## Background
Builders of body-shop welding fixtures buy their clamps ready to bolt on. At stations without compressed air they need a hand-operated, enclosed clamp with a swinging arm. It has to fit the places, stops and arms that they already use for clamps of size 50.

## Goals
- Clamp with 160 N m at the arm's pivot and hold 800 N m with the hand off the lever.
- Need no more than 200 N on a loose 200 mm hand lever, in one swing, with the lever on either side.
- Open by 120° and carry 2 kg of tooling at the first tooling dowel.
- Stay locked without a workpiece, and be freed from outside if it jams.
- Report open and closed at 24 V DC, 100 mA each, through one four-pin M12 plug.

## Constraints
- Side mount: faces 48 mm apart; two 10 H7 holes 55 mm below the pivot and two M10 threads 45 mm further down, each pair 50 mm apart.
- Front and rear mount: faces 92 mm apart, each with two 8 H7 holes and four M8 threads on 30 x 32 mm.
- Arm: fits 19 mm squares, 68 mm over their ends. Its tooling face lies 15 mm from the pivot, with 6 H7 holes at 105 and 135 mm and 9 mm holes at 90 and 120 mm.
- Without arm and lever, at most 240 mm long and, along the pivot's axis, 90 mm wide; at most 6.5 kg with both.
- Weld spatter and dust; no greasing in service.
- 3,000 a year, as a middle-priced product.
- The maker machines, hardens and grinds metal. Dedicated tools must pay back at this volume, and assembly is by hand at a bench.

# The design

## What the hand gives and what the arm asks

The hand gives 200 N x 0.2 m = 40 N m. The arm needs 160 N m to clamp and 800 N m to hold. At the first dowel that is 160 / 0.105 = 1.5 kN and 800 / 0.105 = 7.6 kN. Holding has to come from geometry, because the hand is gone by then. The 2 kg of tooling adds only about 2 N m.

## Getting from 40 to 800 N m in one swing

| Choice | Taken | Weighed against it | Why that loses |
|---|---|---|---|
| Gearing | toggle past dead centre | self-locking worm | at about 40 % efficiency it needs 10:1, so 1,200° of lever travel |
| Where the toggle pushes | slider on rollers, against the housing | link straight onto the hand lever's shaft | 26.7 kN on two 12 x 20 bushes is 56 MPa; with the slider they see 4 MPa |
| Crank length | 30 mm | 20 mm | link force rises to 40 kN and the roller pin's stress from 660 to 990 MPa |
| | | 40 mm | about 25 mm more slider room makes the body 249 mm long |
| Slide | rollers | plain shoe | at friction 0.12, clamping costs 5.3 kN x 0.12 = 640 N, a third of the hand's push |
| Housing | two shells, split through the linkage's middle plane | box with a side cover | its deep bearing seats and grooves must be reached through one opening |

Crank and link are both 30 mm. The slider runs 30 mm behind the output shaft, so the link stands square to it at dead centre. The slider goes 1.5 mm further, which leans the link by asin(1.5 / 30) = 2.9°. A load on the closed arm then drives the slider onto the shells' end wall with 26.7 kN x tan 2.9° = 1.3 kN.

## The hand's side

A 44 mm lever on the input shaft drives a cross slot in the slider. Near lock its arm is 44 x sin 27.6° = 20.4 mm, so 40 N m gives 1.96 kN. The slider travels 76.2 mm while the lever turns 120°: one swing. The shaft ends 0.5 mm inside both side faces, in sockets for the lever's 8 mm hexagon. Ends that stood 15 mm out would need a cut-out in every side plate. 40 N m twists the lever's hexagon with 40,000 / (0.188 x 8³) = 416 MPa, so it has to be hardened.

With friction, I estimate 34 N m at the hexagon for full clamping torque. That has to be measured.

## Following 26.7 kN through the clamp

Holding puts 800 / 0.030 = 26.7 kN in the link.

- **Link:** 18 x 7.7 mm at the waist, 193 MPa.
- **Roller pin:** 13.3 kN at each end, 13.3 mm from the centre of each half of the link's load, gives 177 N m. On 13.97 mm diameter that is 660 MPa; hardened 100Cr6 yields at about 1,700 MPa. At the step to 11.97 mm, 13.3 kN x 5.4 mm gives 430 MPa, roughly doubled by the notch.
- **Roller bushes:** 13.3 kN / (12 x 10) = 111 MPa, against 250 MPa at rest.
- **Track plates:** the rollers make about 2,200 MPa of line contact, so the plates are hardened. A heel spreads the force on the aluminium wall.
- **Crank cheeks:** 13.3 kN x 13.5 mm on 5.9 x 22.8 mm, about 350 MPa.
- **Output bushes:** link and arm forces combine to 27.8 kN, or 56 MPa on two 25 x 10 bushes.
- **Arm:** its legs, each 10 mm thick and about 24 mm high, see about 200 MPa.

## Staying shut when empty, and getting out of a jam

Play would let an empty toggle rattle. One M8 set screw in each shell therefore meets a flank of the crank, set 0.18 mm into its way. About 0.10 mm takes up play and the drop behind dead centre; the rest strains the toggle. Each clamp is adjusted until unlocking takes 8 to 15 N m, then the screws are fixed with thread locker.

An M6 release screw in the top stands 1.5 mm clear of the locked slider. Four turns move it 4 mm, so it pushes the slider 2.5 mm back, 1 mm beyond dead centre.

A spacer in the end block stops the slider at 120°. Its length alone sets that angle.

## Pieces, materials and processes

| Pieces | Material | Process | What it asks of the shape |
|---|---|---|---|
| Shells | aluminium 6061-T6 | forged, aged, milled | 4° draft; linkage pockets open at the seam |
| End block | steel S235 | sawn, milled, zinc plated | plain block |
| Crankshaft | 16MnCr5 | forged, turned, milled, hardened, ground | centres in both ends |
| Fork head | 16MnCr5 | investment-cast, milled, hardened, ground, phosphated | slits cast, with rounded roots |
| Link, track plates | 16MnCr5 | laser-cut, machined, hardened, ground | flat blanks |
| Pins, rollers | 100Cr6 | turned, hardened, ground | round |
| Guide plate | phosphor bronze | investment-cast, milled | cast reliefs at inner corners |
| Open stop, guide rod | C45 | turned, milled | round, with slot or flats |
| Switching lug | 11SMnPb30 | turned | pressed shank |
| Input shaft | 42CrMo4 | hexagon bar, turned, drilled, broached, hardened, ground | the bar's own flats key the lever; room for chips behind each socket |
| S-lever, arm caps | 42CrMo4 | laser-cut, machined, tempered | flat blanks |
| Arm | 42CrMo4 | investment-cast, tempered, then milled | stock only on machined faces |
| Sensor carrier, hood | PA6-GF30, PC | moulded | 1° draft on the main walls, 4° at shut-offs |
| Lens, board | acrylic, FR4 | laser-cut; etched | flat |

Bushes, O-rings, sensors, sockets, M12 plug, potting resin, dowels and screws are bought.

## Knowing that it is locked

Two inductive sensors look at a steel lug on the slider across 0.7 mm of their 1.5 mm range. The closed one switches 0.75 mm past dead centre, so it reports the lock and not just a closed arm.

Sensors, board and plug form one cassette behind two M5 screws. The sensor leads run along its web and through a window into the hood, where clear resin seals board and sockets. Lamps show supply, open and closed.

## Assembly and service

1. Fit seals, bushes and track plates into both shells from the seam.
2. Lay the lower roller and the slider, with its lever, into the lower shell. Push the input shaft through the lever.
3. Lower the crank in, turned by 31°, and swing its link into the fork head. Add roller pin and upper roller.
4. Close the shells over two dowels and add the end block.
5. Set the closed stops, fit the cassette, then clamp the arm on with two caps.

The linkage is greased for life. Arm and cassette come off without opening the housing.

## Check against the brief

| Target | Verdict |
|---|---|
| 160 N m with 200 N on 200 mm | to be tested; 34 of 40 N m estimated, and the 1.3 mm walls of the input shaft's sockets need proof |
| Hold 800 N m, hand off | to be tested: pins and bushes have margin, but the shells' 3 mm groove floors and the rollers' 4 mm walls need proof |
| One swing, lever on either side | met, 120°; on a side mount, only on the free side |
| Opening 120° | met: the 10.47 mm spacer stops the slider after 76.2 mm, and 0.1 mm more or less shifts the angle by about 0.2° |
| 2 kg tooling | missed: carried only while the hand guides it, as no catch holds the open arm |
| Locked when empty | to be tested on each clamp, 8 to 15 N m |
| Freed from outside | travel met; force to be tested |
| Signals, M12 plug | 24 V and plug met; 100 mA missed, as each sensor's 100 mA also feeds its lamp: it needs sensors rated for both |
| Mounting, squares, tooling face | met as drawn: faces 48 and 92 mm apart, holes on 50 x 45 and 30 x 32 mm, squares 19 mm and 68 mm over their ends, tooling face at 15 mm; the input shaft ends inside the side faces, so side plates need no cut-out |
| 240 x 90 mm | met, 224 x 68 mm with the screw heads on the end block |
| 6.5 kg with lever | met on a 5.8 kg budget; the clamp alone is estimated at 4.9 kg, and 200 mm of 20 mm steel bar for the lever adds 0.5 kg |
| Spatter, dust, no greasing | open: seals are missing (see below); to be tested once they are in |
| 3,000 a year, middle price | not costed; the price and the payback of forging, casting and moulding tools are still to be worked out |

**Trade-offs**

- Nothing holds the arm open, so heavy tooling can make it fall shut and crush a hand. Before release it needs a catch, tested to hold the arm open with 2 kg of tooling and the hand lever in any mounting position. The tooling alone puts 2.06 / 0.0237 = 87 N in the link of the open arm. Still to be worked out are the catch's force, with the weight of arm, linkage and hand lever added, its release by that lever, and its wear. The model doesn't have this catch.
- The cassette closes its slot with 0.2 mm of play and no gasket, and the input shaft has no lip seal. I claim no sealing class. Spatter and dust can also fill the shaft's open sockets, which then have to be picked clean. The cassette still needs a gasket, the input shaft a seal outside each bush, which must get shorter for it, and the sockets plugs. None of these is in the model yet.
- The steel end block weighs 1.2 kg; aluminium would weigh 0.4 kg. I accept that for a block that takes the blows at the open stop.
- Setting the closed stops costs bench time on every clamp.

design.py (build123d, millimetres) builds the pieces and their assembly, and ends with product, the parts list, where each made piece names the folder of its shop programs. Its other words: bodies: what moves as one, the first standing still; joins: how the copies of a body hold; joints: a tree, each at 0 in the pose drawn; holds_by: the pair that keeps a setting, or hand, or load; stops: copies that meet at the end of a range; loops: pins that close a linkage; couples: gears, screws, belts and cables; cables: drawn only; order: each copy with the way it comes from, and how far; show: about six seconds of the product at work; stands: false if it is held, hung or bolted down; mounted: what a wall, door or bench holds; along: threaded on before the wire is fixed; in_place: wound, tied or threaded where it sits; yearly: how many are made in a year; spec: the ratings, loads, sizes and flows of such a product; turn: leaves its place by turning; tools: tool points with their payload. Part 1 of 2:

FILE: design.py
"""Hand-operated enclosed toggle clamp, size 50, with a forked arm that opens 120 degrees.

The output shaft stands at x = y = 0. The head points to +x, the clamping side (front) to +y, the sensor side (rear) to -y.
The fixed pieces are built about the seam of the two shells (z = 0), the moving ones about their own pivots.
"""
import functools
import math
from collections import namedtuple

from build123d import *

# A hole: finished diameter and depth, its drill and that drill's full depth, and the diameter of the chamfer at its mouth.
Bore = namedtuple("Bore", "kind d depth drill drill_depth mouth")
PITCH = {2: 0.4, 3: 0.5, 4: 0.7, 5: 0.8, 6: 1.0, 8: 1.25, 10: 1.5}
DRILL_POINT = 118
LEAD_IN = 0.5

# ---------------------------------------------------------------- housing shells
SHELL_T = 24
HEAD_T = 23.5
STEP_X = -32
BASE_X = -126.5
TOP_X = 51.5
FRONT_Y, REAR_Y = 12, -80  # Euro mounting faces of size 50, 55 long between their shoulders
RECESS_X = (-91.5, -36.5)
PAD_Y, LUG_BEVEL = -83.5, 1.5
HEAD_FRONT_Y, FOOT_FRONT_Y = 22.5, 20
SHELL_DRAFT = 4
FORGE_STOCK = 1.5
SLOPE_Y, SLOPE_ANGLE = -69.8, 14.5  # the sloping back, where it crosses x = 0
SLOPE_FOOT_X, LUG_X = -22.5, -29.5
FRONT_CORNER_R, REAR_CORNER_R = 12, 20
KEYWAY_X, KEYWAY_W, KEYWAY_DEEP = -77.5, 12, 3.5  # locating groove 12 N9
PANEL_AT, PANEL_SIZE, PANEL_DEEP, PANEL_R = (-63, -34.5), (10, 41), 1.2, 2
SIDE_ROWS = (-10, -60)  # Euro side mount: 10 H7 dowel holes and M10 threads, 50 x 45
SIDE_DOWEL_X, SIDE_THREAD_X = -55, -100
SIDE_DOWEL = Bore("ream", 10, 9, 9.8, 9.5, 11)
SIDE_THREAD = Bore("tap", 10, 10, 8.5, 12.3, 11)
FACE_Z, FACE_DOWEL_X, FACE_THREAD_XS = 15, -63.5, (-47.5, -79.5)  # Euro front and rear mount: 8 H7 and M8, 30 x 32
FACE_DOWEL = Bore("ream", 8, 7.5, 7.8, 8, 8.6)
FACE_THREAD = Bore("tap", 8, 10, 6.8, 12, 8.6)
SHELL_DOWELS = [(-122.5, -3), (8, -60.5)]
SHELL_DOWEL_D, SHELL_DOWEL_L, SHELL_DOWEL_PRESS = 6, 32, 5.98
DOWEL_SLOT, DOWEL_SLOT_DEEP = 0.3, 17  # the upper shell is located by the dowel in the head; a slot in line with both lets the other only clock it
OPEN_SCREW = (-32, -3.5)
BLIND_SCREWS = [(-101, 6), (41, 12.5), (-25, -66)]
SHELL_SCREWS = [OPEN_SCREW, *BLIND_SCREWS]
SHELL_THREAD = Bore("tap", 6, 15.5, 5, 17.5, 6.6)
SHELL_SCREW_SEAT, M6_CLEAR, M6_COUNTERBORE = 16.5, 6.6, 11

# ---------------------------------------------------------------- toggle
CRANK = 30
LINK = 30
SLIDE_Y = -30
OVER_CENTRE = 1.5
FULL_OPENING = 120
OPENING = 104
INPUT_AT = (-69, -5)
LEVER = 44
SLOT_X = -61.5  # driver slot behind the roller pin
CRANK_PIN_D, ROLLER_PIN_D, PIN_PRESS, PIN_PLAY = 12, 14, 0.03, 0.03
ROLLER_JOURNAL_D, ROLLER_ROOT_R = 11.97, 0.4  # 12 f7 for its bushes
DRIVER_D = 8
SLIT_W, FORK_SLIT_W, BLADE_T = 8, 8.4, 7.7  # the slits of crank and fork head, and the link and lever in them
EYE_R, LINK_EYE_R, LINK_WAIST_R, LINK_WAIST = 11, 10.5, 40, 9
GREASE_HOLE_D = 2.5  # a store of grease at the unloaded end of each eye of the link
CRANK_W, HUB_R, CRANK_BLEND_X, CRANK_BLEND_R = 19.8, 15, 22, 40
CRANK_WEB_R = 16.5  # the floor of the crank's slit, 0.5 clear of the link where it passes nearest
JOURNAL_D, SQUARE, SHOULDER_Z, SHAFT_HALF, SQUARE_ROOT_R = 24.97, 19, 23.4, 34, 0.5  # journals 25 f7, output square 19 h9
SQUARE_CORNER_D, SEAL_RAMP = 24.4, (22.4, 23.2)  # the square's corners pass bush and seal, and a ramp leads both onto the journal
CENTRE_D, CENTRE_PILOT_D, CENTRE_DEEP = 4.2, 2, 4
FORK_W, FORK_FRONT, FORK_REAR, FORK_TAIL = 19.6, 12.5, -26.5, -76.5
FORK_TAPER_X, FORK_NECK_X, FORK_PLATE_X = -9.5, -27, -34
FORK_NOSE, FORK_NOSE_R = 12, 6  # the flat nose that meets the shells' end wall when locked
CHANNEL_DEEP, CHANNEL_PLAY = 1.2, 0.04  # the channel in the tail that centres and clocks the guide plate
BRIDGE_X, BRIDGE_Y, BRIDGE_BEVEL = -69.3, 6, 2  # tail bridge that the lever hooks round
NECK_BRIDGE, SLIT_ROOT_R = (-19.5, -11.5), 0.6
NECK_WEB = (-43, -10)  # the neck is solid as far as the lever's sweep allows
SLOT_W, SLOT_ENDS = 8.2, (-19.5, 5.3)
LUG_AT_X, LUG_D, LUG_H, LUG_SHANK_L = -72.9, 5, 3.8, 6
LUG_HOLE = Bore("ream", 3, 7, 2.8, 7.5, 3.6)
LEVER_HUB_R, LEVER_TIP_R = 11.5, 7
LEVER_THROAT, LEVER_BACK = (27.3, -6.5, -10.4), (20, -5, 20)
SEAT_AF, SEAT_PLAY, SEAT_LEAD_IN = 13, 0.08, 0.6  # drawn hexagon bar, h11; it keys the lever, which the bushes' flanges hold in place
SEAT_CHAMFER = (15.4, 0.9)  # outer diameter and width of the cone that breaks the seat's corners
INPUT_D, INPUT_HALF, HEX_AF, HEX_L, HEX_TURN, HEX_CHAMFER = 11.97, 23.5, 8.1, 12, 20, 0.4  # it ends inside the side faces, in sockets for the hand lever's 8 mm hexagon
HEX_PILOT_D, HEX_PILOT_DEEP = 8.3, 14  # drilled ahead of the broach, with room for its chips
ROLLER_D, ROLLER_W, ROLLER_Z = 21.96, 10, 10.2
# Wrapped steel bushes lined with bronze and PTFE (ISO 3547) bear 250 MPa at rest. Holding 800 N m puts 26.7 kN in the link:
# 111 MPa in the rollers and 56 MPa at the output shaft.
ROLLER_BUSH = (12, 14, 10)  # bore, seat H7, length
OUTPUT_BUSH = (25, 28, 10)
SEAL, SEAL_SEAT_D, SEAL_SEAT_W = (25, 1.5), 27.5, 2  # an O-ring outside each output bush, squeezed 16 %
BUSH = (12, 15, 20, 18, 1.5)  # ISO 2795: bore, outside, length, flange diameter and thickness
SEAT_TIGHT, WRAP_OVER = 0.02, 0.04  # sintered bushes sit in N7; wrapped ones are sold that much over their seat
GUIDE_SIZE, GUIDE_HOLE, GUIDE_R, GUIDE_NOTCH_R, GUIDE_EDGE = (21.7, 34.6, 6), 6.6, 1.5, 1.5, 0.5
GUIDE_L, GUIDE_INSIDE, GUIDE_RELIEF_D, GUIDE_RELIEF_IN, GUIDE_NOTCH_W = 69, 19.8, 6, 2, 10.4  # its lugs reach along both cheeks of the fork head
ROD_D, ROD_L, ROD_THREAD, ROD_THREAD_L, ROD_RELIEF, ROD_AF, ROD_FLAT_L = 12, 25, 6, 12, (4.6, 2.5), 10, 8

# ---------------------------------------------------------------- room inside the shells
ROOM_Z, LEVER_ROOM_Z = 10, 4.3
FLANGE_SEAT_D, FLANGE_SEAT_Z = 19, 5.5  # the input bush's flange is sunk into the floor of the lever's room
END_WALL_X = CRANK + OVER_CENTRE + FORK_NOSE  # the fixed stop behind dead centre
ROOM_CORNERS = [(END_WALL_X, 12.5, 15.5), (16, 12.5, 0), (2, 15.5, 0), (-14, 6, 0), (-24, -16.8, 6), (-125, -16.8, 5.2), (-123, -57.2, 5.2),
                (-1.5, -57.2, 6), (8, -42.5, 6), (END_WALL_X, -42.5, 6)]
LINK_SWING_IN = 31  # the crank goes in turned so far, and then swings its link into the fork head
HUB_ROOM_R, LEVER_GAP, LEVER_ROOM_HEEL = 16, 0.8, (-80, -24, 8)
GROOVE_W, GROOVE_Z, GUIDE_GROOVE_Z = 22.1, 20.5, 17.5
TRACK_X, TRACK_W, TRACK_T, TRACK_R, TRACK_GAP, TRACK_END_PLAY = (-47, 43), 11.6, 10.3, 5, 0.02, 0.1
TRACK_TAIL_X, TRACK_CLEAR = -126, 0.2  # the tail guides the slider as far as the base, and stands clear of the groove's floor
TRACK_HEEL_X, TRACK_HEEL_BACK, TRACK_ROOT_R = 7.5, 1, 1  # a heel up to the seam, clear of the locked fork head, spreads the roller's force on the wall
TRACK_FOOT_R = 2  # the radius at the foot of the wall that backs the track plate
TRACK_BEVEL, TRACK_EDGE = TRACK_R + 1, TRACK_FOOT_R + 0.2  # the plate's bevels span the seat's corner and that radius, so that its back lies flat
GROOVE_ENDS = (-46, TRACK_X[1] + TRACK_END_PLAY - GROOVE_W / 2)
TRACK_Y = SLIDE_Y - ROLLER_D / 2 - TRACK_GAP
TRACK_BACK_Y = TRACK_Y - TRACK_W
GROOVE_Y = TRACK_Y + GROOVE_W / 2
GUIDE_GROOVE_YS = (TRACK_BACK_Y, 2 * SLIDE_Y - TRACK_Y)  # with the track plate in it, 0.15 clear of the guide plate on each side
TRACK_SCREW_X, TRACK_SCREW_Z, TRACK_SCREW_SEAT = 17.5, 15.5, -57
TRACK_THREAD = Bore("tap", 4, 6.8, 3.3, 8, 4.6)
M4_CLEAR, M4_COUNTERBORE = 4.5, 7.5
LIP_D = 25.4  # the lip that keeps spatter off the seal
SLOT_SPAN, SLOT_Z = (-122, RECESS_X[1]), 6  # rear slot for the sensor cassette
STOP_X, STOP_Z, STOP_SCREW_L = 26, 7, 12  # a closed stop in each shell meets the milled flank of one cheek of the crank
# The stops stand this far into the crank's way. 0.10 takes up the play and the drop behind dead centre; the rest strains the shut toggle,
# so that it stays locked when empty. They are set until 8 to 15 N m on the hexagon unlocks it.
STOP_SET = 0.18
STOP_THREAD = Bore("tap", 8, 12.5, 6.8, 14.5, 9.8)
RELEASE_Z, RELEASE_SCREW_L, RELEASE_CLEAR = -6.8, 6, 1.5  # flush with the top, the release screw stands clear of the locked fork head
RELEASE_THREAD = Bore("tap", 6, 12.5, 5, 14, 7.6)

# ---------------------------------------------------------------- end block
BLOCK = (40, 92, 45)
BLOCK_X = BASE_X - BLOCK[0]
BLOCK_EDGE = 0.5
BLOCK_ROWS, BLOCK_SCREW_Z = (SLIDE_Y + 37.5, SLIDE_Y - 37.5), 16
BLOCK_THREAD = Bore("tap", 6, 12, 5, 14, 6.6)
BLOCK_DOWEL_AT, BLOCK_DOWEL_L = (-58, 17), 12
BLOCK_DOWEL = Bore("ream", 4, 6.5, 3.8, 7, 4.6)
BASE_DOWEL = Bore("ream", 3.98, 6.5, 3.8, 7, 4.6)
WELL_D, WELL_FLOOR, OPEN_STOP_D = 13, 5, 12
OPEN_STOP_SLOT = (2.5, 2)  # width and depth: a screwdriver holds the stop while its screw is tightened

# ---------------------------------------------------------------- arm: x along the bar, the bar offset to -y
ARM_REACH, ARM_OFFSET, BAR_H, BAR_W = 144, 15, 28, 20
FORK_OUT, FORK_IN, LEG_MILLED_X = 34, 24, 69  # the legs are milled inside as far as they pass the head
CROTCH_X, SHOULDER_X, CROTCH_R, SHOULDER_R, NECK_R, TIP_R = 78.5, 94.5, 3, 12, 7, 2.5
LEG_SET_BACK, PAD_RAMP, RAMP_R = 2, (76.5, 79.5), 3
HEEL_GAP, HEEL_UP, HEEL_DOWN, THROAT_R, KNEE_R, ARM_EDGE_R, VEE_R = 1.2, 21.5, 24.5, 25, 15, 1.5, 1
TOOL_DOWEL_XS, TOOL_DOWEL_D, TOOL_SCREW_XS, TOOL_SCREW_D = (105, 135), 6, (90, 120), 9  # 6 H7 and 9, each at 30 pitch
CAP_HALF, CAP_GAP, CAP_EAR, CAP_BACK, CAP_SCREW_T = 23, 1.3, 13.5, 20, 16.5
CAP_LONG_GAP = 0.2 - HEEL_GAP  # one ear all but meets the arm's heel
CAP_SEAT_D, CAP_SEAT_R, CAP_VEE_R = 13, 1.5, 2  # the screws' seats, and the radii at their foot and in the vee's root
CAP_T = FORK_OUT - FORK_IN
CAP_THREAD = Bore("tap", 6, 13, 5, 15, 6.4)

# ---------------------------------------------------------------- sensor cassette
FLANGE_X, FLANGE_HALF, FLANGE_T = (-126, -93), 23.5, 5
FLANGE_Y = PAD_Y - FLANGE_T
MOULD_DRAFT = 1
SHUT_OFF_DRAFT = 4  # where one half of a mould shuts on the other
LIP_W, LIP_H, LIP_BEVEL = 4.5, 8, (3, 4)
CASSETTE_GAP = 0.2
STRIP_T, WEB_T, WEB_EDGE_Y = 3, 3.6, -61
WEB_Z = -SLOT_Z + CASSETTE_GAP + WEB_T
FLANGE_RIM, FLANGE_CORE, BOSS_WALL = 2, 2.2, 1.6
WINDOW_X, WINDOW_Z = (-107.3, -99.5), (-1.8, 4.6)
RIB_X, RIB_Y, RIB_H = (-95, -55), (-70.8, -69), 4  # keeps the closed sensor's lead away from the lug
CASSETTE_SCREW_X, CASSETTE_SCREW_Z, M5_CLEAR = -121.3, 15, 5.5
CASSETTE_THREAD = Bore("tap", 5, 8.5, 4.2, 10, 5.6)
HOOD_X, HOOD_Z, HOOD_H, HOOD_WALL, HOOD_R, HOOD_BEVEL = (-116, -98), (-7, 23), 18, 2, 1.5, 1
HOOD_MID_X, HOOD_Y = sum(HOOD_X) / 2, FLANGE_Y - HOOD_H
PLINTH_H, PLINTH_STEP, PLUG_FOOT_X = 6, 0.4, -110  # hood and plug stand off from the flange on a foot
HOOD_SCREW_AT, NOTCH_R, NOTCH_DEEP = (-111.9, 0.5), 3.8, 4
LENS_D, LENS_T, LENS_Z, LENS_LEDGE = 12, 1, 13.5, 1
LEAD_X, LEAD_Y, OUTLET, OUTLET_GAP = -103.4, -92.7, (5.6, 7), 0.2  # the plug's lead leaves by a nose that shuts a slot in the hood
LEAD_SLOT_W, LEAD_SLOT_H = OUTLET[0] + 2 * OUTLET_GAP, OUTLET[1] + OUTLET_GAP
PLUG_Z, PLUG_BODY_H, PLUG_NECK, PLUG_THREAD = -15, 16, (10.5, 5.5), (12, 11)  # M12 x 1, A-coded (IEC 61076-2-101)
PLUG_SCREWS, M3_CLEAR, M3_SINK = [(-106, -18.5), (-102, -11.5)], 3.4, 6.8
DUST_CAP = (13.6, 12, 18, 1)  # outside, length, rim diameter and thickness
DUST_CAP_BORE = 11.8  # stretches over the plug's thread
SENSOR, SENSOR_FACE, SENSOR_HOLES_Y = (10, 14, 5), (4, 2), (-66, -72)  # its sensing face is a nose 4 wide at one end
SENSOR_SET, OPEN_SIGNAL_EARLY = 1, 1.5  # slotted holes let each sensor be set so far either way
M2_CLEAR, M2_INSERT, M4_INSERT = 2.2, 3, 5
INSERT_BOSS_D, INSERT_BOSS_H, HOOD_INSERT_L = 9, 1.5, 6
BOARD_T, BOARD_X, BOARD_Z = 1, (-113.2, -100.8), (6.3, 20.2)  # it lies behind the lens, 0.5 clear of the walls
BOARD_REST, BOARD_RIB, BOARD_RIB_ZS = 1.8, (1.8, 1.2), (8, 18.5)  # height, length and width of the four ribs under it, and their places
BOARD_Y = HOOD_Y + HOOD_WALL + BOARD_REST + BOARD_T  # its back
# Places on the board, from the lens's centre: the lamps and their parts in front, the sockets behind.
LAMP_XS, RESISTOR_Z, DIODE_AT, CAPACITOR_AT = (-3, 0, 3), -4.1, (-2.2, 3), (2.2, 3)
LAMP_SIZE, RESISTOR_SIZE, DIODE_SIZE, CAPACITOR_SIZE = (1, 2.5, 0.9), (1.8, 4.1, 0.9), (4.2, 1.9, 1.5), (2.5, 1, 0.9)  # with their solder
SENSOR_SOCKETS, LEAD_SOCKET_AT = [(-3.35, 2.3), (3.35, 2.3)], (0, -4.65)
SOCKET_DEEP, SOCKET_H, SOCKET_PLUG_OUT = 2.9, 4.3, 2  # JST SH, top entry
POTTING_Y = PAD_Y - 1  # the resin fills the hood and the flange's window up to here

MID = SHAFT_HALF  # height of the seam above the floor


# ---------------------------------------------------------------- motion
def polar(length, angle):
    return length * math.cos(math.radians(angle)), length * math.sin(math.radians(angle))


def slide_at(opening):
    """Where the roller pin stands when the arm is open by this angle."""
    x, y = polar(CRANK, -opening)
    return x - math.sqrt(LINK ** 2 - (y - SLIDE_Y) ** 2)


def lever_at(slide):
    """The lever's angle when the roller pin stands there."""
    return -math.degrees(math.acos((slide + SLOT_X - INPUT_AT[0]) / LEVER))


SLIDE, SLIDE_LOCKED, SLIDE_OPEN = slide_at(OPENING), CRANK + OVER_CENTRE, slide_at(FULL_OPENING)
LEVER_ANGLE, LEVER_LOCKED, LEVER_OPEN = lever_at(SLIDE), lever_at(SLIDE_LOCKED), lever_at(SLIDE_OPEN)
CRANK_PIN = polar(CRANK, -OPENING)
LINK_ANGLE = math.degrees(math.atan2(CRANK_PIN[1] - SLIDE_Y, CRANK_PIN[0] - SLIDE))
CHANNEL_X, CHANNEL_W = FORK_TAIL + CHANNEL_DEEP, GUIDE_SIZE[0] + CHANNEL_PLAY
ROD_X = CHANNEL_X - GUIDE_SIZE[2]
OPEN_STOP_L = round(SLIDE_OPEN + ROD_X - ROD_L - BLOCK_X - WELL_FLOOR, 2)  # its length sets the opening angle
# A sensor switches when the lug's leading edge reaches the middle of its face: the closed one halfway from dead centre to the stop.
SIGNAL_XS = (SLIDE_OPEN + OPEN_SIGNAL_EARLY + LUG_AT_X - LUG_D / 2, CRANK + OVER_CENTRE / 2 + LUG_AT_X + LUG_D / 2)
SENSOR_XS = [round(x + way * (SENSOR[0] - SENSOR_FACE[0]) / 2, 2) for x, way in zip(SIGNAL_XS, (1, -1))]


# ---------------------------------------------------------------- sketches and tools that several pieces use
def outline(corners):
    """A face through (x, y, corner radius) points."""
    with BuildSketch() as s:
        with BuildLine():
            Polyline(*[c[:2] for c in corners], close=True)
        face = make_face(mode=Mode.PRIVATE).face()
        add(face if face.normal_at().Z > 0 else -face)
        for x, y, r in corners:
            if r:
                fillet(s.vertices().sort_by_distance((x, y, 0))[0], r)
    return s.sketch


def rectangle(xs, ys, r=0):
    return outline([(xs[0], ys[0], r), (xs[1], ys[0], r), (xs[1], ys[1], r), (xs[0], ys[1], r)])


def belt(circles):
    """A face whose edge runs anticlockwise round (x, y, radius) circles; a negative radius is a hollow."""
    spans = []
    for (x0, y0, r0), (x1, y1, r1) in zip(circles, circles[1:] + circles[:1]):
        out = math.degrees(math.atan2(y1 - y0, x1 - x0) - math.acos((r0 - r1) / math.hypot(x1 - x0, y1 - y0)))
        spans.append((Vector(x0, y0) + Vector(polar(r0, out)), Vector(x1, y1) + Vector(polar(r1, out))))
    with BuildSketch() as s:
        with BuildLine():
            for (a, b), (c, _) in zip(spans, spans[1:] + spans[:1]):
                Line(a, b)
                TangentArc(b, c, tangent=b - a)
        make_face()
    return s.sketch


def turned(points):
    """A solid of revolution about z through (radius, z) points."""
    with BuildPart() as p:
        with BuildSketch(Plane.XZ):
            add(outline([(r, z, 0) for r, z in points]))
        revolve(axis=Axis.Z)
    return p.part


def point_length(drill):
    return drill / 2 / math.tan(math.radians(DRILL_POINT / 2))


def blind(b):
    """The room of a blind hole, from z = 0 down."""
    return turned([(0, 0), (b.mouth / 2, 0), (b.d / 2, (b.d - b.mouth) / 2), (b.d / 2, -b.depth), (b.drill / 2, -b.depth),
                   (b.drill / 2, -b.drill_depth), (0, -b.drill_depth - point_length(b.drill))])


def through(d, length, near=0.3, far=0.3):
    """The room of a through hole with its chamfers, from z = 0 down."""
    r = d / 2
    return turned([(0, 0), (r + near, 0), *([(r, -near)] if near else []), *([(r, far - length)] if far else []), (r + far, -length), (0, -length)])


def pin_profile(d, length, edge=LEAD_IN):
    r, h = d / 2, length / 2
    return [(0, -h), (r - edge, -h), (r, edge - h), (r, h - edge), (r - edge, h), (0, h)]


def facing(at, way):
    """A place at that point whose z points that way."""
    return Plane(origin=at, z_dir=way).location


def across(y):
    """The plane of x and z at that y, looking to the rear."""
    return Plane.XZ.offset(-y)


def diagonal(t, n):
    """Arm coordinates of a point t along the square's diagonal and n toward the cap."""
    return (t - n) / math.sqrt(2), (t + n) / math.sqrt(2)


# ---------------------------------------------------------------- shells
def slope_y(x):
    return SLOPE_Y + x * math.tan(math.radians(SLOPE_ANGLE))


def shell_outline():
    """The forged outline at the seam; it stands over the faces that are milled."""
    base, pad, recess = BASE_X - 2 * FORGE_STOCK, PAD_Y - 2 * FORGE_STOCK, FRONT_Y + 2 * FORGE_STOCK
    left, right = RECESS_X[0] + 2 * FORGE_STOCK, RECESS_X[1] - 2 * FORGE_STOCK
    return outline([(base, pad, 3), (LUG_X, pad, 3), (SLOPE_FOOT_X, slope_y(SLOPE_FOOT_X), 8), (TOP_X, slope_y(TOP_X), REAR_CORNER_R),
                    (TOP_X, HEAD_FRONT_Y, FRONT_CORNER_R), (right, HEAD_FRONT_Y, 2.5), (right - 3, recess, 3), (left + 3, recess, 3),
                    (left, FOOT_FRONT_Y, 2.5), (base, FOOT_FRONT_Y, 3)])


def panel_outline():
    with BuildSketch() as s:
        with Locations(PANEL_AT):
            RectangleRounded(*PANEL_SIZE, PANEL_R)
    return s.sketch


def room_outline():
    with BuildSketch() as s:
        add(outline(ROOM_CORNERS))
        Circle(HUB_ROOM_R)
    return s.sketch


def lever_room_outline():
    """What the lever sweeps in front of the slide."""
    locked = Location((*INPUT_AT, 0), LEVER_LOCKED)
    tip, back = (locked * Pos(LEVER, 0)).position, (locked * Pos(*LEVER_BACK[:2])).position
    return belt([(*INPUT_AT, LEVER_HUB_R + LEVER_GAP), LEVER_ROOM_HEEL, (tip.X, tip.Y, LEVER_TIP_R + LEVER_GAP), (back.X, back.Y, LEVER_BACK[2] + LEVER_GAP)])


def groove_outline():
    """The groove that the roller runs in."""
    with BuildSketch() as s:
        with Locations((sum(GROOVE_ENDS) / 2, GROOVE_Y)):
            SlotCenterToCenter(GROOVE_ENDS[1] - GROOVE_ENDS[0], GROOVE_W)
    return s.sketch


def track_seat_outline():
    """The seat of the track plate behind the groove; it runs on past the root of the plate's tail."""
    x0, x1 = TRACK_X[0] - 2 * TRACK_ROOT_R - TRACK_R, TRACK_X[1] + TRACK_END_PLAY
    return outline([(x0, TRACK_BACK_Y, TRACK_R), (x1, TRACK_BACK_Y, TRACK_R), (x1, GROOVE_Y, 0), (x0, GROOVE_Y, 0)])


def guide_groove_outline(past=1):
    return rectangle((BASE_X - past, GROOVE_ENDS[0]), GUIDE_GROOVE_YS)


def slot_outline(past=1):
    return rectangle(SLOT_SPAN, (PAD_Y - past, TRACK_Y))


@functools.cache
def shell_body():
    """All that the two shells share, as the upper one has it."""
    far = 120
    with BuildPart() as p:
        extrude(shell_outline(), SHELL_T, taper=SHELL_DRAFT)
        # milled faces: base, rear pad, front and rear mounting faces, the step under the arm, the locating groove
        for xs, ys in (((BASE_X - 10, BASE_X), (-far, far)), ((BASE_X, 0), (-far, PAD_Y)), (RECESS_X, (FRONT_Y, far)), (RECESS_X, (-far, REAR_Y))):
            extrude(rectangle(xs, ys), SHELL_T, mode=Mode.SUBTRACT)
        extrude(outline([(RECESS_X[1], PAD_Y, 0), (RECESS_X[1] + LUG_BEVEL, PAD_Y, 0), (RECESS_X[1], PAD_Y + LUG_BEVEL, 0)]), SHELL_T, mode=Mode.SUBTRACT)
        with BuildSketch(Plane.XY.offset(HEAD_T)):
            add(rectangle((STEP_X, far), (-far, far)))
        extrude(amount=SHELL_T, mode=Mode.SUBTRACT)
        with BuildSketch(Plane.XY.offset(SHELL_T)):
            with Locations((KEYWAY_X, 0)):
                Rectangle(KEYWAY_W, 2 * far)
        extrude(amount=-KEYWAY_DEEP, mode=Mode.SUBTRACT)
        with BuildSketch(Plane.XY.offset(SHELL_T)):
            add(panel_outline())
        extrude(amount=-PANEL_DEEP, taper=7, mode=Mode.SUBTRACT)
        # room for the linkage
        for sketch, depth in ((room_outline(), ROOM_Z), (lever_room_outline(), LEVER_ROOM_Z), (groove_outline(), GROOVE_Z),
                              (guide_groove_outline(), GUIDE_GROOVE_Z), (slot_outline(), SLOT_Z)):
            extrude(sketch, depth, dir=(0, 0, 1), mode=Mode.SUBTRACT)
        with BuildPart(mode=Mode.SUBTRACT) as track_seat:
            extrude(track_seat_outline(), GROOVE_Z)
            fillet(track_seat.edges().group_by(Axis.Z)[-1].sort_by(Axis.Y)[:-1], TRACK_FOOT_R)
        # seats of the output bush, its seal and the input bush
        seat, bottom, seal = OUTPUT_BUSH[1] / 2, ROOM_Z + OUTPUT_BUSH[2], SEAL_SEAT_D / 2
        add(turned([(0, ROOM_Z), (seat + LEAD_IN, ROOM_Z), (seat, ROOM_Z + LEAD_IN), (seat, bottom), (seal, bottom), (seal, bottom + SEAL_SEAT_W),
                    (LIP_D / 2, bottom + SEAL_SEAT_W), (LIP_D / 2, SHELL_T), (0, SHELL_T)]), mode=Mode.SUBTRACT)
        with Locations((*INPUT_AT, SHELL_T)):
            add(through(BUSH[1] - SEAT_TIGHT, SHELL_T - FLANGE_SEAT_Z, near=0, far=LEAD_IN), mode=Mode.SUBTRACT)
        with BuildSketch():
            with Locations(INPUT_AT):
                Circle(FLANGE_SEAT_D / 2)
        extrude(amount=FLANGE_SEAT_Z, mode=Mode.SUBTRACT)
        # mounting holes
        for x, hole in ((SIDE_DOWEL_X, SIDE_DOWEL), (SIDE_THREAD_X, SIDE_THREAD)):
            with Locations(*[(x, y, SHELL_T) for y in SIDE_ROWS]):
                add(blind(hole), mode=Mode.SUBTRACT)
        for y, way in ((FRONT_Y, 1), (REAR_Y, -1)):
            with Locations(facing((FACE_DOWEL_X, y, FACE_Z), (0, way, 0))):
                add(blind(FACE_DOWEL), mode=Mode.SUBTRACT)
            with Locations(*[facing((x, y, FACE_Z), (0, way, 0)) for x in FACE_THREAD_XS]):
                add(blind(FACE_THREAD), mode=Mode.SUBTRACT)
        # holes for the end block and the track plate's screw
        with Locations(*[facing((BASE_X, y, BLOCK_SCREW_Z), (-1, 0, 0)) for y in BLOCK_ROWS]):
            add(blind(BLOCK_THREAD), mode=Mode.SUBTRACT)
        with Locations(facing((BASE_X, *BLOCK_DOWEL_AT), (-1, 0, 0))):
            add(blind(BASE_DOWEL), mode=Mode.SUBTRACT)
        with Locations(facing((TRACK_SCREW_X, REAR_Y, TRACK_SCREW_Z), (0, -1, 0))):
            CounterBoreHole(M4_CLEAR / 2, M4_COUNTERBORE / 2, TRACK_SCREW_SEAT - REAR_Y, TRACK_Y - REAR_Y)
        # threads of the closed stop and the cassette's screw
        with Locations(facing((STOP_X, HEAD_FRONT_Y, STOP_Z), (0, 1, 0))):
            add(blind(STOP_THREAD), mode=Mode.SUBTRACT)
        with Locations(facing((CASSETTE_SCREW_X, PAD_Y, CASSETTE_SCREW_Z), (0, -1, 0))):
            add(blind(CASSETTE_THREAD), mode=Mode.SUBTRACT)
    return p.part


def outer_face(x):
    return HEAD_T if x > STEP_X else SHELL_T


def dowel_slot_outline():
    (x0, y0), (x1, y1) = SHELL_DOWELS
    with BuildSketch() as s:
        with Locations((x0, y0)):
            SlotCenterToCenter(DOWEL_SLOT, SHELL_DOWEL_D, rotation=math.degrees(math.atan2(y1 - y0, x1 - x0)))
    return s.sketch


def make_upper_shell():
    with BuildPart() as p:
        add(shell_body())
        for x, y in SHELL_DOWELS:
            with Locations((x, y, outer_face(x))):
                add(through(SHELL_DOWEL_D, outer_face(x)), mode=Mode.SUBTRACT)
        extrude(dowel_slot_outline(), DOWEL_SLOT_DEEP, mode=Mode.SUBTRACT)
        with Locations((*OPEN_SCREW, SHELL_T)):
            add(through(SHELL_THREAD.d, SHELL_T), mode=Mode.SUBTRACT)
        with Locations(*[facing((x, y, 0), (0, 0, -1)) for x, y in BLIND_SCREWS]):
            add(blind(SHELL_THREAD), mode=Mode.SUBTRACT)
    return p.part


def make_lower_shell():
    with BuildPart() as p:
        add(shell_body())
        mirror(about=Plane.XY, mode=Mode.REPLACE)
        for x, y in SHELL_DOWELS:
            with Locations((x, y, 0)):
                add(through(SHELL_DOWEL_PRESS, outer_face(x)), mode=Mode.SUBTRACT)
        with Locations(*[facing((x, y, -SHELL_T), (0, 0, -1)) for x, y in SHELL_SCREWS]):
            CounterBoreHole(M6_CLEAR / 2, M6_COUNTERBORE / 2, SHELL_T - SHELL_SCREW_SEAT, SHELL_T)
        with Locations(facing((TOP_X, SLIDE_Y, RELEASE_Z), (1, 0, 0))):
            add(blind(RELEASE_THREAD), mode=Mode.SUBTRACT)
    return p.part


def make_end_block():
    with BuildPart() as p:
        with BuildSketch(Plane.YZ.offset(BLOCK_X)):
            with Locations((SLIDE_Y, 0)):
                Rectangle(*BLOCK[1:])
        extrude(amount=BLOCK[0])
        chamfer(p.edges().filter_by(Axis.X, reverse=True), BLOCK_EDGE)
        with Locations(*[facing((BASE_X, y, s * BLOCK_SCREW_Z), (1, 0, 0)) for y in BLOCK_ROWS for s in (1, -1)]):
            add(through(M6_CLEAR, BLOCK[0]), mode=Mode.SUBTRACT)
        with Locations(*[facing((BASE_X, BLOCK_DOWEL_AT[0], s * BLOCK_DOWEL_AT[1]), (1, 0, 0)) for s in (1, -1)]):
            add(blind(BLOCK_DOWEL), mode=Mode.SUBTRACT)
        with Locations(facing((BASE_X, SLIDE_Y, 0), (1, 0, 0))):
            add(through(WELL_D, BLOCK[0] - WELL_FLOOR, near=1, far=0), mode=Mode.SUBTRACT)
            add(through(M6_CLEAR, BLOCK[0]), mode=Mode.SUBTRACT)
    return p.part


def make_open_stop():
    with BuildPart() as p:
        add(turned(pin_profile(OPEN_STOP_D, OPEN_STOP_L)))
        with Locations((0, 0, OPEN_STOP_L / 2)):
            add(through(BLOCK_THREAD.d, OPEN_STOP_L), mode=Mode.SUBTRACT)
        with BuildSketch(Plane.XY.offset(OPEN_STOP_L / 2)):
            Rectangle(2 * OPEN_STOP_D, OPEN_STOP_SLOT[0])
        extrude(amount=-OPEN_STOP_SLOT[1], mode=Mode.SUBTRACT)
    return p.part


def track_outline():
    """The upper track plate seen from the rear: x along the slide, y from the seam."""
    inner, tail, r = GROOVE_Z - TRACK_T, GUIDE_GROOVE_Z - TRACK_CLEAR, TRACK_ROOT_R
    return outline([(TRACK_TAIL_X, inner, r), (TRACK_HEEL_X, inner, 2 * r), (TRACK_HEEL_X, TRACK_CLEAR, r), (TRACK_X[1], TRACK_CLEAR, r),
                    (TRACK_X[1], GROOVE_Z, TRACK_EDGE), (TRACK_X[0], GROOVE_Z, r), (TRACK_X[0], tail, 2 * r), (TRACK_TAIL_X, tail, r)])


def make_upper_track_plate():
    with BuildPart() as p:
        extrude(across(TRACK_Y) * track_outline(), TRACK_W)
        # the heel stands back from the crank and the fork head
        with BuildSketch(Plane.YZ):
            add(rectangle((TRACK_Y - TRACK_HEEL_BACK, SLIDE_Y), (-TRACK_T, GROOVE_Z - TRACK_T), TRACK_ROOT_R / 2))
        extrude(amount=TOP_X, mode=Mode.SUBTRACT)
        # bevels clear the corner of its seat and the radius at the wall's foot
        x, y, z = TRACK_X[1], TRACK_BACK_Y, GROOVE_Z
        extrude(outline([(x, y, 0), (x, y + TRACK_BEVEL, 0), (x - TRACK_BEVEL, y, 0)]), GROOVE_Z, mode=Mode.SUBTRACT)
        extrude(Plane.YZ * outline([(y, z, 0), (y + TRACK_EDGE, z, 0), (y, z - TRACK_EDGE, 0)]), TOP_X, both=True, mode=Mode.SUBTRACT)
        with Locations(facing((TRACK_SCREW_X, TRACK_BACK_Y, TRACK_SCREW_Z), (0, -1, 0))):
            add(blind(TRACK_THREAD), mode=Mode.SUBTRACT)
    return p.part


def make_lower_track_plate():
    with BuildPart() as p:
        add(make_upper_track_plate())
        mirror(about=Plane.XY, mode=Mode.REPLACE)
    return p.part


# ---------------------------------------------------------------- linkage
def crank_outline(stock=0):
    blend, hollow = EYE_R + CRANK_BLEND_R, stock - CRANK_BLEND_R
    return belt([(0, 0, HUB_R + stock), (CRANK_BLEND_X, -blend, hollow), (CRANK, 0, EYE_R + stock), (CRANK_BLEND_X, blend, hollow)])


def make_crankshaft():
    r, corner = JOURNAL_D / 2, SQUARE_CORNER_D / 2
    end = [(r, SEAL_RAMP[0]), (corner, SEAL_RAMP[1]), (corner, SHAFT_HALF - LEAD_IN), (corner - LEAD_IN, SHAFT_HALF), (0, SHAFT_HALF)]
    cone = (CENTRE_D - CENTRE_PILOT_D) / 2 / math.tan(math.radians(30))
    with BuildPart() as p:
        add(turned([*[(x, -z) for x, z in end[::-1]], *end]))
        for zs in ((SHOULDER_Z, SHAFT_HALF + 1), (-SHAFT_HALF - 1, -SHOULDER_Z)):
            flat = extrude(Plane.XZ * rectangle((SQUARE / 2, r + 1), zs, SQUARE_ROOT_R), r, both=True, mode=Mode.PRIVATE)
            with PolarLocations(0, 4):
                add(flat, mode=Mode.SUBTRACT)
        extrude(crank_outline(), CRANK_W / 2, both=True)
        with BuildSketch():
            Circle(CRANK + EYE_R + 1)
            Circle(CRANK_WEB_R, mode=Mode.SUBTRACT)
        extrude(amount=SLIT_W / 2, both=True, mode=Mode.SUBTRACT)
        with Locations((CRANK, 0, CRANK_W / 2)):
            add(through(CRANK_PIN_D, CRANK_W, LEAD_IN, LEAD_IN), mode=Mode.SUBTRACT)
        with Locations(*[facing((0, 0, s * SHAFT_HALF), (0, 0, s)) for s in (1, -1)]):
            add(turned([(0, 0), (CENTRE_D / 2, 0), (CENTRE_PILOT_D / 2, -cone), (CENTRE_PILOT_D / 2, -CENTRE_DEEP),
                        (0, -CENTRE_DEEP - point_length(CENTRE_PILOT_D))]), mode=Mode.SUBTRACT)
    return p.part


def link_outline():
    waist = LINK_WAIST + LINK_WAIST_R
    return belt([(0, 0, LINK_EYE_R), (LINK / 2, -waist, -LINK_WAIST_R), (LINK, 0, LINK_EYE_R), (LINK / 2, waist, -LINK_WAIST_R)])


LINK_EYES = [(0, ROLLER_PIN_D), (LINK, CRANK_PIN_D + PIN_PRESS + PIN_PLAY)]


def make_link():
    with BuildPart() as p:
        extrude(link_outline(), BLADE_T / 2, both=True)
        for x, bore in LINK_EYES:
            with Locations((x, 0, BLADE_T / 2)):
                add(through(bore, BLADE_T), mode=Mode.SUBTRACT)
        with Locations(facing((-LINK_EYE_R, 0, 0), (-1, 0, 0)), facing((LINK + LINK_EYE_R, 0, 0), (1, 0, 0))):
            Hole(GREASE_HOLE_D / 2, LINK_EYE_R)
    return p.part


def fork_outline(stock=0):
    with BuildSketch() as s:
        add(outline([(FORK_NOSE, EYE_R, FORK_NOSE_R), (FORK_TAPER_X, FORK_FRONT, 10), (FORK_TAIL, FORK_FRONT, 1), (FORK_TAIL, FORK_REAR, 3),
                     (FORK_PLATE_X, FORK_REAR, 6), (FORK_NECK_X, -EYE_R, 4), (FORK_NOSE, -EYE_R, FORK_NOSE_R)]))
        if stock:
            add(rectangle((FORK_TAIL - stock, FORK_TAIL + 1), (FORK_REAR + 3, FORK_FRONT - 1)))
            add(rectangle((FORK_TAIL + 3, FORK_PLATE_X - 4), (FORK_REAR - stock, FORK_REAR + 1)))
            add(rectangle((FORK_NOSE - 1, FORK_NOSE + stock), (FORK_NOSE_R - EYE_R, EYE_R - FORK_NOSE_R)))
    return s.sketch


def driver_slot_outline():
    with BuildSketch() as s:
        with Locations((SLOT_X, sum(SLOT_ENDS) / 2)):
            SlotCenterToCenter(SLOT_ENDS[1] - SLOT_ENDS[0], SLOT_W, rotation=90)
    return s.sketch


def fork_body(stock=0):
    """The fork head as it is cast; stock lies on both cheeks, on nose and tail and on the rear flat."""
    with BuildPart() as p:
        extrude(fork_outline(stock), FORK_W / 2 + stock, both=True)
        # the link's slit and the lever's slit, with the bridges between and behind them
        top, low, end = FORK_FRONT + 2, FORK_REAR - 2, FORK_TAIL - 2
        with BuildPart(mode=Mode.SUBTRACT) as slits:
            extrude(rectangle((NECK_BRIDGE[1], FORK_NOSE + 2), (low, top)), FORK_SLIT_W / 2, both=True)
            extrude(outline([(NECK_WEB[0], low, 0), (*NECK_WEB, 0), (NECK_BRIDGE[0], top - 2, 0), (NECK_BRIDGE[0], top, 0), (end, top, 0), (end, BRIDGE_Y, 0),
                             (BRIDGE_X - BRIDGE_BEVEL, BRIDGE_Y, 1), (BRIDGE_X, BRIDGE_Y - BRIDGE_BEVEL, 1), (BRIDGE_X, low, 0)]), FORK_SLIT_W / 2, both=True)
            fillet(slits.edges().filter_by(Axis.Z, reverse=True), SLIT_ROOT_R)
    return p.part


def make_fork_head():
    with BuildPart() as p:
        add(fork_body())
        extrude(driver_slot_outline(), FORK_W, both=True, mode=Mode.SUBTRACT)
        with Locations((0, 0, FORK_W / 2)):
            add(through(ROLLER_PIN_D, FORK_W, LEAD_IN, LEAD_IN), mode=Mode.SUBTRACT)
        with BuildSketch(Plane.YZ.offset(FORK_TAIL)):
            Rectangle(CHANNEL_W, 2 * FORK_W)
        extrude(amount=CHANNEL_DEEP, mode=Mode.SUBTRACT)
        with Locations(facing((CHANNEL_X, 0, 0), (-1, 0, 0))):
            add(through(ROD_THREAD, BRIDGE_X - CHANNEL_X, far=0), mode=Mode.SUBTRACT)
        with Locations(facing((LUG_AT_X, FORK_REAR, 0), (0, -1, 0))):
            add(blind(LUG_HOLE), mode=Mode.SUBTRACT)
    return p.part


def lever_outline():
    return belt([(0, 0, LEVER_HUB_R), LEVER_THROAT, (LEVER, 0, LEVER_TIP_R), LEVER_BACK])


def make_s_lever():
    with BuildPart() as p:
        with BuildSketch():
            add(lever_outline())
            RegularPolygon((SEAT_AF + SEAT_PLAY) / 2, 6, major_radius=False, mode=Mode.SUBTRACT)
        extrude(amount=BLADE_T / 2, both=True)
        with Locations((0, 0, BLADE_T / 2)):
            add(through(SEAT_AF, BLADE_T, SEAT_LEAD_IN, SEAT_LEAD_IN), mode=Mode.SUBTRACT)
        with Locations((LEVER, 0, BLADE_T / 2)):
            add(through(DRIVER_D, BLADE_T), mode=Mode.SUBTRACT)
    return p.part


def hex_outline():
    with BuildSketch() as s:
        RegularPolygon(HEX_AF / 2, 6, major_radius=False, rotation=HEX_TURN)
    return s.sketch


def make_input_shaft():
    with BuildPart() as p:
        with BuildSketch():
            RegularPolygon(SEAT_AF / 2, 6, major_radius=False)
        extrude(amount=BLADE_T / 2, both=True)
        add(turned(pin_profile(SEAT_CHAMFER[0], BLADE_T, SEAT_CHAMFER[1])), mode=Mode.INTERSECT)
        add(turned(pin_profile(INPUT_D, 2 * INPUT_HALF, HEX_CHAMFER)))
        r = HEX_PILOT_D / 2
        with Locations(*[facing((0, 0, s * INPUT_HALF), (0, 0, s)) for s in (1, -1)]):
            add(turned([(0, 0), (r + HEX_CHAMFER, 0), (r, -HEX_CHAMFER), (r, -HEX_PILOT_DEEP), (0, -HEX_PILOT_DEEP - point_length(HEX_PILOT_D))]), mode=Mode.SUBTRACT)
        for side in (1, -1):
            with BuildSketch(Plane.XY.offset(side * INPUT_HALF)):
                add(hex_outline())
            extrude(amount=-side * HEX_L, mode=Mode.SUBTRACT)
    return p.part


ROLLER_PIN = (ROLLER_PIN_D - PIN_PLAY, 2 * (ROLLER_Z + ROLLER_W))
CRANK_PIN_SIZE = (CRANK_PIN_D + PIN_PRESS, FORK_W)
DRIVER_PIN = (DRIVER_D + PIN_PRESS, FORK_W)


def make_pin(size):
    with BuildPart() as p:
        Cylinder(size[0] / 2, size[1])
        chamfer(p.edges().filter_by(GeomType.CIRCLE), LEAD_IN)
    return p.part


def make_roller_pin():
    """It floats in fork head and link, between the rollers that run on its journals."""
    with BuildPart() as p:
        add(make_pin((ROLLER_JOURNAL_D, ROLLER_PIN[1])))
        add(make_pin((ROLLER_PIN[0], FORK_W)))
        fillet(p.edges().filter_by(GeomType.CIRCLE).filter_by(lambda e: abs(2 * e.radius - ROLLER_JOURNAL_D) < 0.01 and abs(e.arc_center.Z) < ROLLER_Z), ROLLER_ROOT_R)
    return p.part


def make_crank_pin():
    return make_pin(CRANK_PIN_SIZE)


def make_driver_pin():
    return make_pin(DRIVER_PIN)


ROLLER_BORE = ROLLER_BUSH[1]


def make_guide_roller():
    with BuildPart() as p:
        Cylinder(ROLLER_D / 2, ROLLER_W)
        Hole(ROLLER_BORE / 2)
        chamfer(p.edges().filter_by(GeomType.CIRCLE), LEAD_IN)
    return p.part


GUIDE_RELIEFS = [(s * (GUIDE_INSIDE / 2 - GUIDE_RELIEF_IN), GUIDE_SIZE[2] + GUIDE_RELIEF_IN) for s in (1, -1)]


def saddle_outline(stock=0):
    """The guide plate's foot and the two lugs that ride in the grooves."""
    out, inside, r = GUIDE_SIZE[1] / 2 + stock, GUIDE_INSIDE / 2 - stock, GUIDE_R + stock
    half = [(out, -stock, r), (out, GUIDE_L + stock, r), (inside, GUIDE_L + stock, r), (inside, GUIDE_SIZE[2] + stock, 0)]
    return outline([*half, *[(-x, y, r) for x, y, r in half[::-1]]])


def guide_outline(stock=0):
    """The guide plate's flank, with cast reliefs for the fork head's corners."""
    with BuildSketch() as s:
        add(saddle_outline(stock))
        with Locations(*GUIDE_RELIEFS):
            Circle(GUIDE_RELIEF_D / 2, mode=Mode.SUBTRACT)
    return s.sketch


def guide_notch():
    """The way for the lever past the guide plate's foot."""
    return rectangle((BRIDGE_Y, GUIDE_SIZE[0]), (-GUIDE_NOTCH_W / 2, GUIDE_NOTCH_W / 2), GUIDE_NOTCH_R)


def make_guide_plate():
    with BuildPart() as p:
        extrude(Plane.YZ * guide_outline(), GUIDE_SIZE[0] / 2, both=True)
        chamfer(p.edges().filter_by(Axis.X, reverse=True), GUIDE_EDGE)
        extrude(guide_notch(), GUIDE_L, mode=Mode.SUBTRACT)
        Hole(GUIDE_HOLE / 2)
    return p.part


def make_guide_rod():
    """Its shoulder, on z = 0, clamps the guide plate; its far end meets the open stop."""
    r, t, (neck, width) = ROD_D / 2, ROD_THREAD / 2, ROD_RELIEF
    with BuildPart() as p:
        add(turned([(0, -ROD_L), (r - 1, -ROD_L), (r, 1 - ROD_L), (r, 0), (neck / 2, 0), (neck / 2, width), (t, width),
                    (t, ROD_THREAD_L - 1), (t - 1, ROD_THREAD_L), (0, ROD_THREAD_L)]))
        with BuildSketch(Plane.XY.offset(-ROD_L)):
            Rectangle(2 * ROD_D, 2 * ROD_D)
            Rectangle(2 * ROD_D, ROD_AF, mode=Mode.SUBTRACT)
        extrude(amount=ROD_FLAT_L, mode=Mode.SUBTRACT)
    return p.part


LUG_SHANK_D = LUG_HOLE.d + 0.03


def make_switching_lug():
    r, s = LUG_D / 2, LUG_SHANK_D / 2
    with BuildPart() as p:
        add(turned([(0, -LUG_SHANK_L), (s - LEAD_IN, -LUG_SHANK_L), (s, LEAD_IN - LUG_SHANK_L), (s, 0), (r, 0), (r, LUG_H), (0, LUG_H)]))
    return p.part


# ---------------------------------------------------------------- arm
def arm_side():
    """The arm seen along the shaft, running on past its heel and tip."""
    near, far, past = -ARM_OFFSET, -ARM_OFFSET - BAR_H, 5
    top, low = near - LEG_SET_BACK, far + LEG_SET_BACK
    return outline([(*diagonal(HEEL_UP, past), 0), (*diagonal(-HEEL_DOWN, past), 0), (-HEEL_DOWN * math.sqrt(2) - low, low, KNEE_R),
                    (PAD_RAMP[0], low, RAMP_R), (PAD_RAMP[1], far, RAMP_R), (ARM_REACH + past, far, 0), (ARM_REACH + past, near, 0),
                    (PAD_RAMP[1], near, RAMP_R), (PAD_RAMP[0], top, RAMP_R), (HEEL_UP * math.sqrt(2) - top, top, THROAT_R)])


def heel_cut(stock=0):
    """What is cut off the legs' ends: the heel face and the vee that takes the square."""
    heel, vee, far = stock - HEEL_GAP, SQUARE / 2 - stock, 40
    mouth = vee * math.sqrt(2) + heel
    return outline([(*diagonal(far, heel), 0), (*diagonal(far, far), 0), (*diagonal(-far, far), 0), (*diagonal(-far, heel), 0),
                    (*diagonal(-mouth, heel), 0), (vee, -vee, VEE_R), (*diagonal(mouth, heel), 0)])


def arm_plan():
    """The arm's outside seen from the tooling face: x along the bar, y along the shaft."""
    half = [(-FORK_OUT, FORK_OUT, 0), (SHOULDER_X, FORK_OUT, SHOULDER_R), (SHOULDER_X, BAR_W / 2, NECK_R), (ARM_REACH, BAR_W / 2, TIP_R)]
    return outline([*half, *[(x, -y, r) for x, y, r in half[::-1]]])

def arm_body(stock=0):
    """The arm without its holes; stock stays on the heel, in the vee and inside the legs."""
    with BuildPart() as p:
        extrude(arm_side(), FORK_OUT + 1, both=True)
        extrude(across(FORK_OUT) * arm_plan(), 3 * FORK_OUT, mode=Mode.INTERSECT)
        flanks = [f for f in p.faces() if abs(f.normal_at().Z) < 1e-6 and abs(f.normal_at().X) < 0.99 and f.center().Y - f.center().X < 0]
        rims = [e for f in flanks for e in f.edges() if abs((e @ 1 - e @ 0).Z) < FORK_IN]
        fillet(rims, ARM_EDGE_R)
        with BuildSketch(across(FORK_OUT)):
            add(rectangle((LEG_MILLED_X - CROTCH_R, CROTCH_X), (-FORK_IN, FORK_IN), CROTCH_R))
            add(rectangle((-FORK_OUT, LEG_MILLED_X), (stock - FORK_IN, FORK_IN - stock)))
        extrude(amount=3 * FORK_OUT, mode=Mode.SUBTRACT)
        extrude(heel_cut(stock), 2 * FORK_OUT, both=True, mode=Mode.SUBTRACT)
    return p.part


def make_arm():
    with BuildPart() as p:
        add(arm_body())
        for xs, d in ((TOOL_DOWEL_XS, TOOL_DOWEL_D), (TOOL_SCREW_XS, TOOL_SCREW_D)):
            with Locations(*[facing((x, -ARM_OFFSET, 0), (0, 1, 0)) for x in xs]):
                add(through(d, BAR_H), mode=Mode.SUBTRACT)
        with Locations(*[facing((*diagonal(t, -HEEL_GAP), z), (-1, 1, 0)) for t, z in CAP_SCREWS]):
            add(blind(CAP_THREAD), mode=Mode.SUBTRACT)
    return p.part


CAP_Z = FORK_IN + CAP_T / 2
CAP_SCREWS = [(t * CAP_SCREW_T, z * CAP_Z) for z in (1, -1) for t in (1, -1)]
CAP_APEX = SQUARE / math.sqrt(2)


def cap_outline(stock=0):
    """The cap before its seats are cut; stock stays in the vee."""
    apex = CAP_APEX - stock * math.sqrt(2)
    return outline([(0, apex, CAP_VEE_R), (apex - CAP_GAP, CAP_GAP, 0), (CAP_HALF, CAP_GAP, 0.5), (CAP_HALF, CAP_BACK, 0),
                    (-CAP_HALF, CAP_BACK, 0), (-CAP_HALF, CAP_LONG_GAP, 0.5), (CAP_LONG_GAP - apex, CAP_LONG_GAP, 0)])


def make_arm_cap():
    with BuildPart() as p:
        extrude(cap_outline(), CAP_T / 2, both=True)
        with BuildPart(mode=Mode.SUBTRACT) as seats:
            with BuildSketch(across(CAP_EAR)):
                with Locations(*[(t * (CAP_SCREW_T + CAP_T / 2), 0) for t in (1, -1)]):
                    SlotCenterToCenter(CAP_T, CAP_SEAT_D)
            extrude(amount=-CAP_BACK)
            fillet(seats.edges().group_by(Axis.Y)[0], CAP_SEAT_R)
        with Locations(*[facing((t * CAP_SCREW_T, CAP_EAR, 0), (0, 1, 0)) for t in (1, -1)]):
            Hole(M6_CLEAR / 2)
    return p.part


# ---------------------------------------------------------------- sensor cassette
RAIL_X = (SLOT_SPAN[0] + CASSETTE_GAP, SLOT_SPAN[1] - CASSETTE_GAP)
RAIL_HALF = SLOT_Z - CASSETTE_GAP
STRIP_FOOT_X = FLANGE_X[1] + (REAR_Y - PAD_Y) * math.tan(math.radians(SHUT_OFF_DRAFT))  # the step from flange to strip leans
WEB_INSERTS = [(x, y) for x in SENSOR_XS for y in SENSOR_HOLES_Y]
CASSETTE_SCREWS = [(CASSETTE_SCREW_X, s * CASSETTE_SCREW_Z) for s in (1, -1)]


@functools.cache
def carrier_cores():
    """The hollows that open on the flange's seating face: pockets and screw holes."""
    with BuildPart() as p:
        inner, rim = (FLANGE_X[0] + FLANGE_RIM, FLANGE_X[1] - FLANGE_RIM), FLANGE_HALF - FLANGE_RIM
        screw, sunk = M5_CLEAR / 2 + FLANGE_RIM, M3_SINK / 2 + BOSS_WALL
        with BuildSketch(across(PAD_Y)) as pockets:
            add(rectangle((CASSETTE_SCREW_X + screw, inner[1]), (SLOT_Z + 1, rim), 1.5))
            add(rectangle((CASSETTE_SCREW_X + screw, PLUG_SCREWS[0][0] - sunk), (-rim, -SLOT_Z - 1), 1.5))
            add(rectangle((PLUG_SCREWS[0][0] + sunk, inner[1]), (-rim, PLUG_SCREWS[1][1] - sunk), 1.5))
            add(rectangle((inner[0], HOOD_SCREW_AT[0] - M4_INSERT), (WEB_Z + 1, CASSETTE_SCREW_Z - screw), 1.5))
        extrude(pockets.sketch, FLANGE_CORE)
        for (x, z), d, sink, boss in (*[(at, M5_CLEAR, 0, 0) for at in CASSETTE_SCREWS], (HOOD_SCREW_AT, M4_INSERT, 0, INSERT_BOSS_H),
                                      *[(at, M3_CLEAR, (M3_SINK - M3_CLEAR) / 2, 0) for at in PLUG_SCREWS]):
            with Locations(facing((x, PAD_Y + boss, z), (0, 1, 0))):
                add(through(d, FLANGE_T + boss, near=sink, far=0))
    return p.part


def carrier_window():
    """The way through the flange for the sensors' leads, and for the resin."""
    return extrude(across(PAD_Y) * rectangle(WINDOW_X, WINDOW_Z), FLANGE_T, taper=-MOULD_DRAFT, mode=Mode.PRIVATE)


def make_sensor_carrier():
    lean = math.tan(math.radians(MOULD_DRAFT))
    with BuildPart() as p:
        # flange, with the lip that locates the hood and the plug
        extrude(across(PAD_Y) * rectangle(FLANGE_X, (-FLANGE_HALF, FLANGE_HALF), 1), FLANGE_T, taper=MOULD_DRAFT)
        edge = FLANGE_T * lean + 0.1
        extrude(across(FLANGE_Y) * rectangle((FLANGE_X[1] - LIP_W, FLANGE_X[1] - edge), (edge - FLANGE_HALF, FLANGE_HALF - edge), 1), LIP_H, taper=MOULD_DRAFT)
        x, y = FLANGE_X[1], FLANGE_Y - LIP_H
        extrude(outline([(x, y, 0), (x, y + LIP_BEVEL[1], 0), (x - LIP_BEVEL[0], y, 0)]), FLANGE_HALF, both=True, mode=Mode.SUBTRACT)
        with BuildSketch(across(PAD_Y)):
            with Locations(HOOD_SCREW_AT):
                Circle(INSERT_BOSS_D / 2)
        extrude(amount=-INSERT_BOSS_H, taper=MOULD_DRAFT)
        # the strip that closes the slot, stepping out to the flange
        extrude(outline([(FLANGE_X[1] - STRIP_T, PAD_Y, 0), (FLANGE_X[1], PAD_Y, 0), (STRIP_FOOT_X, REAR_Y, 0), (RAIL_X[1], REAR_Y, 0),
                         (RAIL_X[1], REAR_Y + STRIP_T, 0), (FLANGE_X[1] - STRIP_T, REAR_Y + STRIP_T, 1)]), RAIL_HALF, both=True)
        # the web that carries the sensors, with the rib beside the lead
        with BuildSketch(Plane.XY.offset(WEB_Z)):
            add(outline([(RAIL_X[0], PAD_Y, 0), (FLANGE_X[1], PAD_Y, 0), (STRIP_FOOT_X, REAR_Y, 0), (RAIL_X[1], REAR_Y, 0),
                         (RAIL_X[1] - 0.3, WEB_EDGE_Y, 1), (RAIL_X[0] + 0.3, WEB_EDGE_Y, 1)]))
            with Locations(*WEB_INSERTS):
                Circle(M2_INSERT / 2, mode=Mode.SUBTRACT)
        extrude(amount=-WEB_T)
        extrude(Plane.XY.offset(WEB_Z) * rectangle(RIB_X, RIB_Y, 0.5), RIB_H, taper=MOULD_DRAFT)
        # its draft: on the underside, and on top between the flange and the flat seat
        under, run, seat = WEB_Z - WEB_T, WEB_EDGE_Y + 1 - PAD_Y, REAR_Y + STRIP_T
        extrude(Plane.YZ * outline([(PAD_Y, under, 0), (PAD_Y + run, under, 0), (PAD_Y + run, under + run * lean, 0)]), FLANGE_X[0], dir=(1, 0, 0), mode=Mode.SUBTRACT)
        extrude(Plane.YZ.offset(RAIL_X[0] + 0.1) * outline([(PAD_Y, WEB_Z, 0), (seat, WEB_Z, 0), (PAD_Y, WEB_Z + (seat - PAD_Y) * lean, 0)]), FLANGE_X[1] - RAIL_X[0] - 1)
        add([carrier_cores(), carrier_window()], mode=Mode.SUBTRACT)
    return p.part


def notch_outline(wall=0):
    x, z = HOOD_SCREW_AT[0] + NOTCH_R + wall, HOOD_SCREW_AT[1] + NOTCH_R + wall
    return outline([(HOOD_X[0] - 2, HOOD_Z[0] - 2, 0), (x, HOOD_Z[0] - 2, 0), (x, z, NOTCH_R + wall), (HOOD_X[0] - 2, z, 0)])
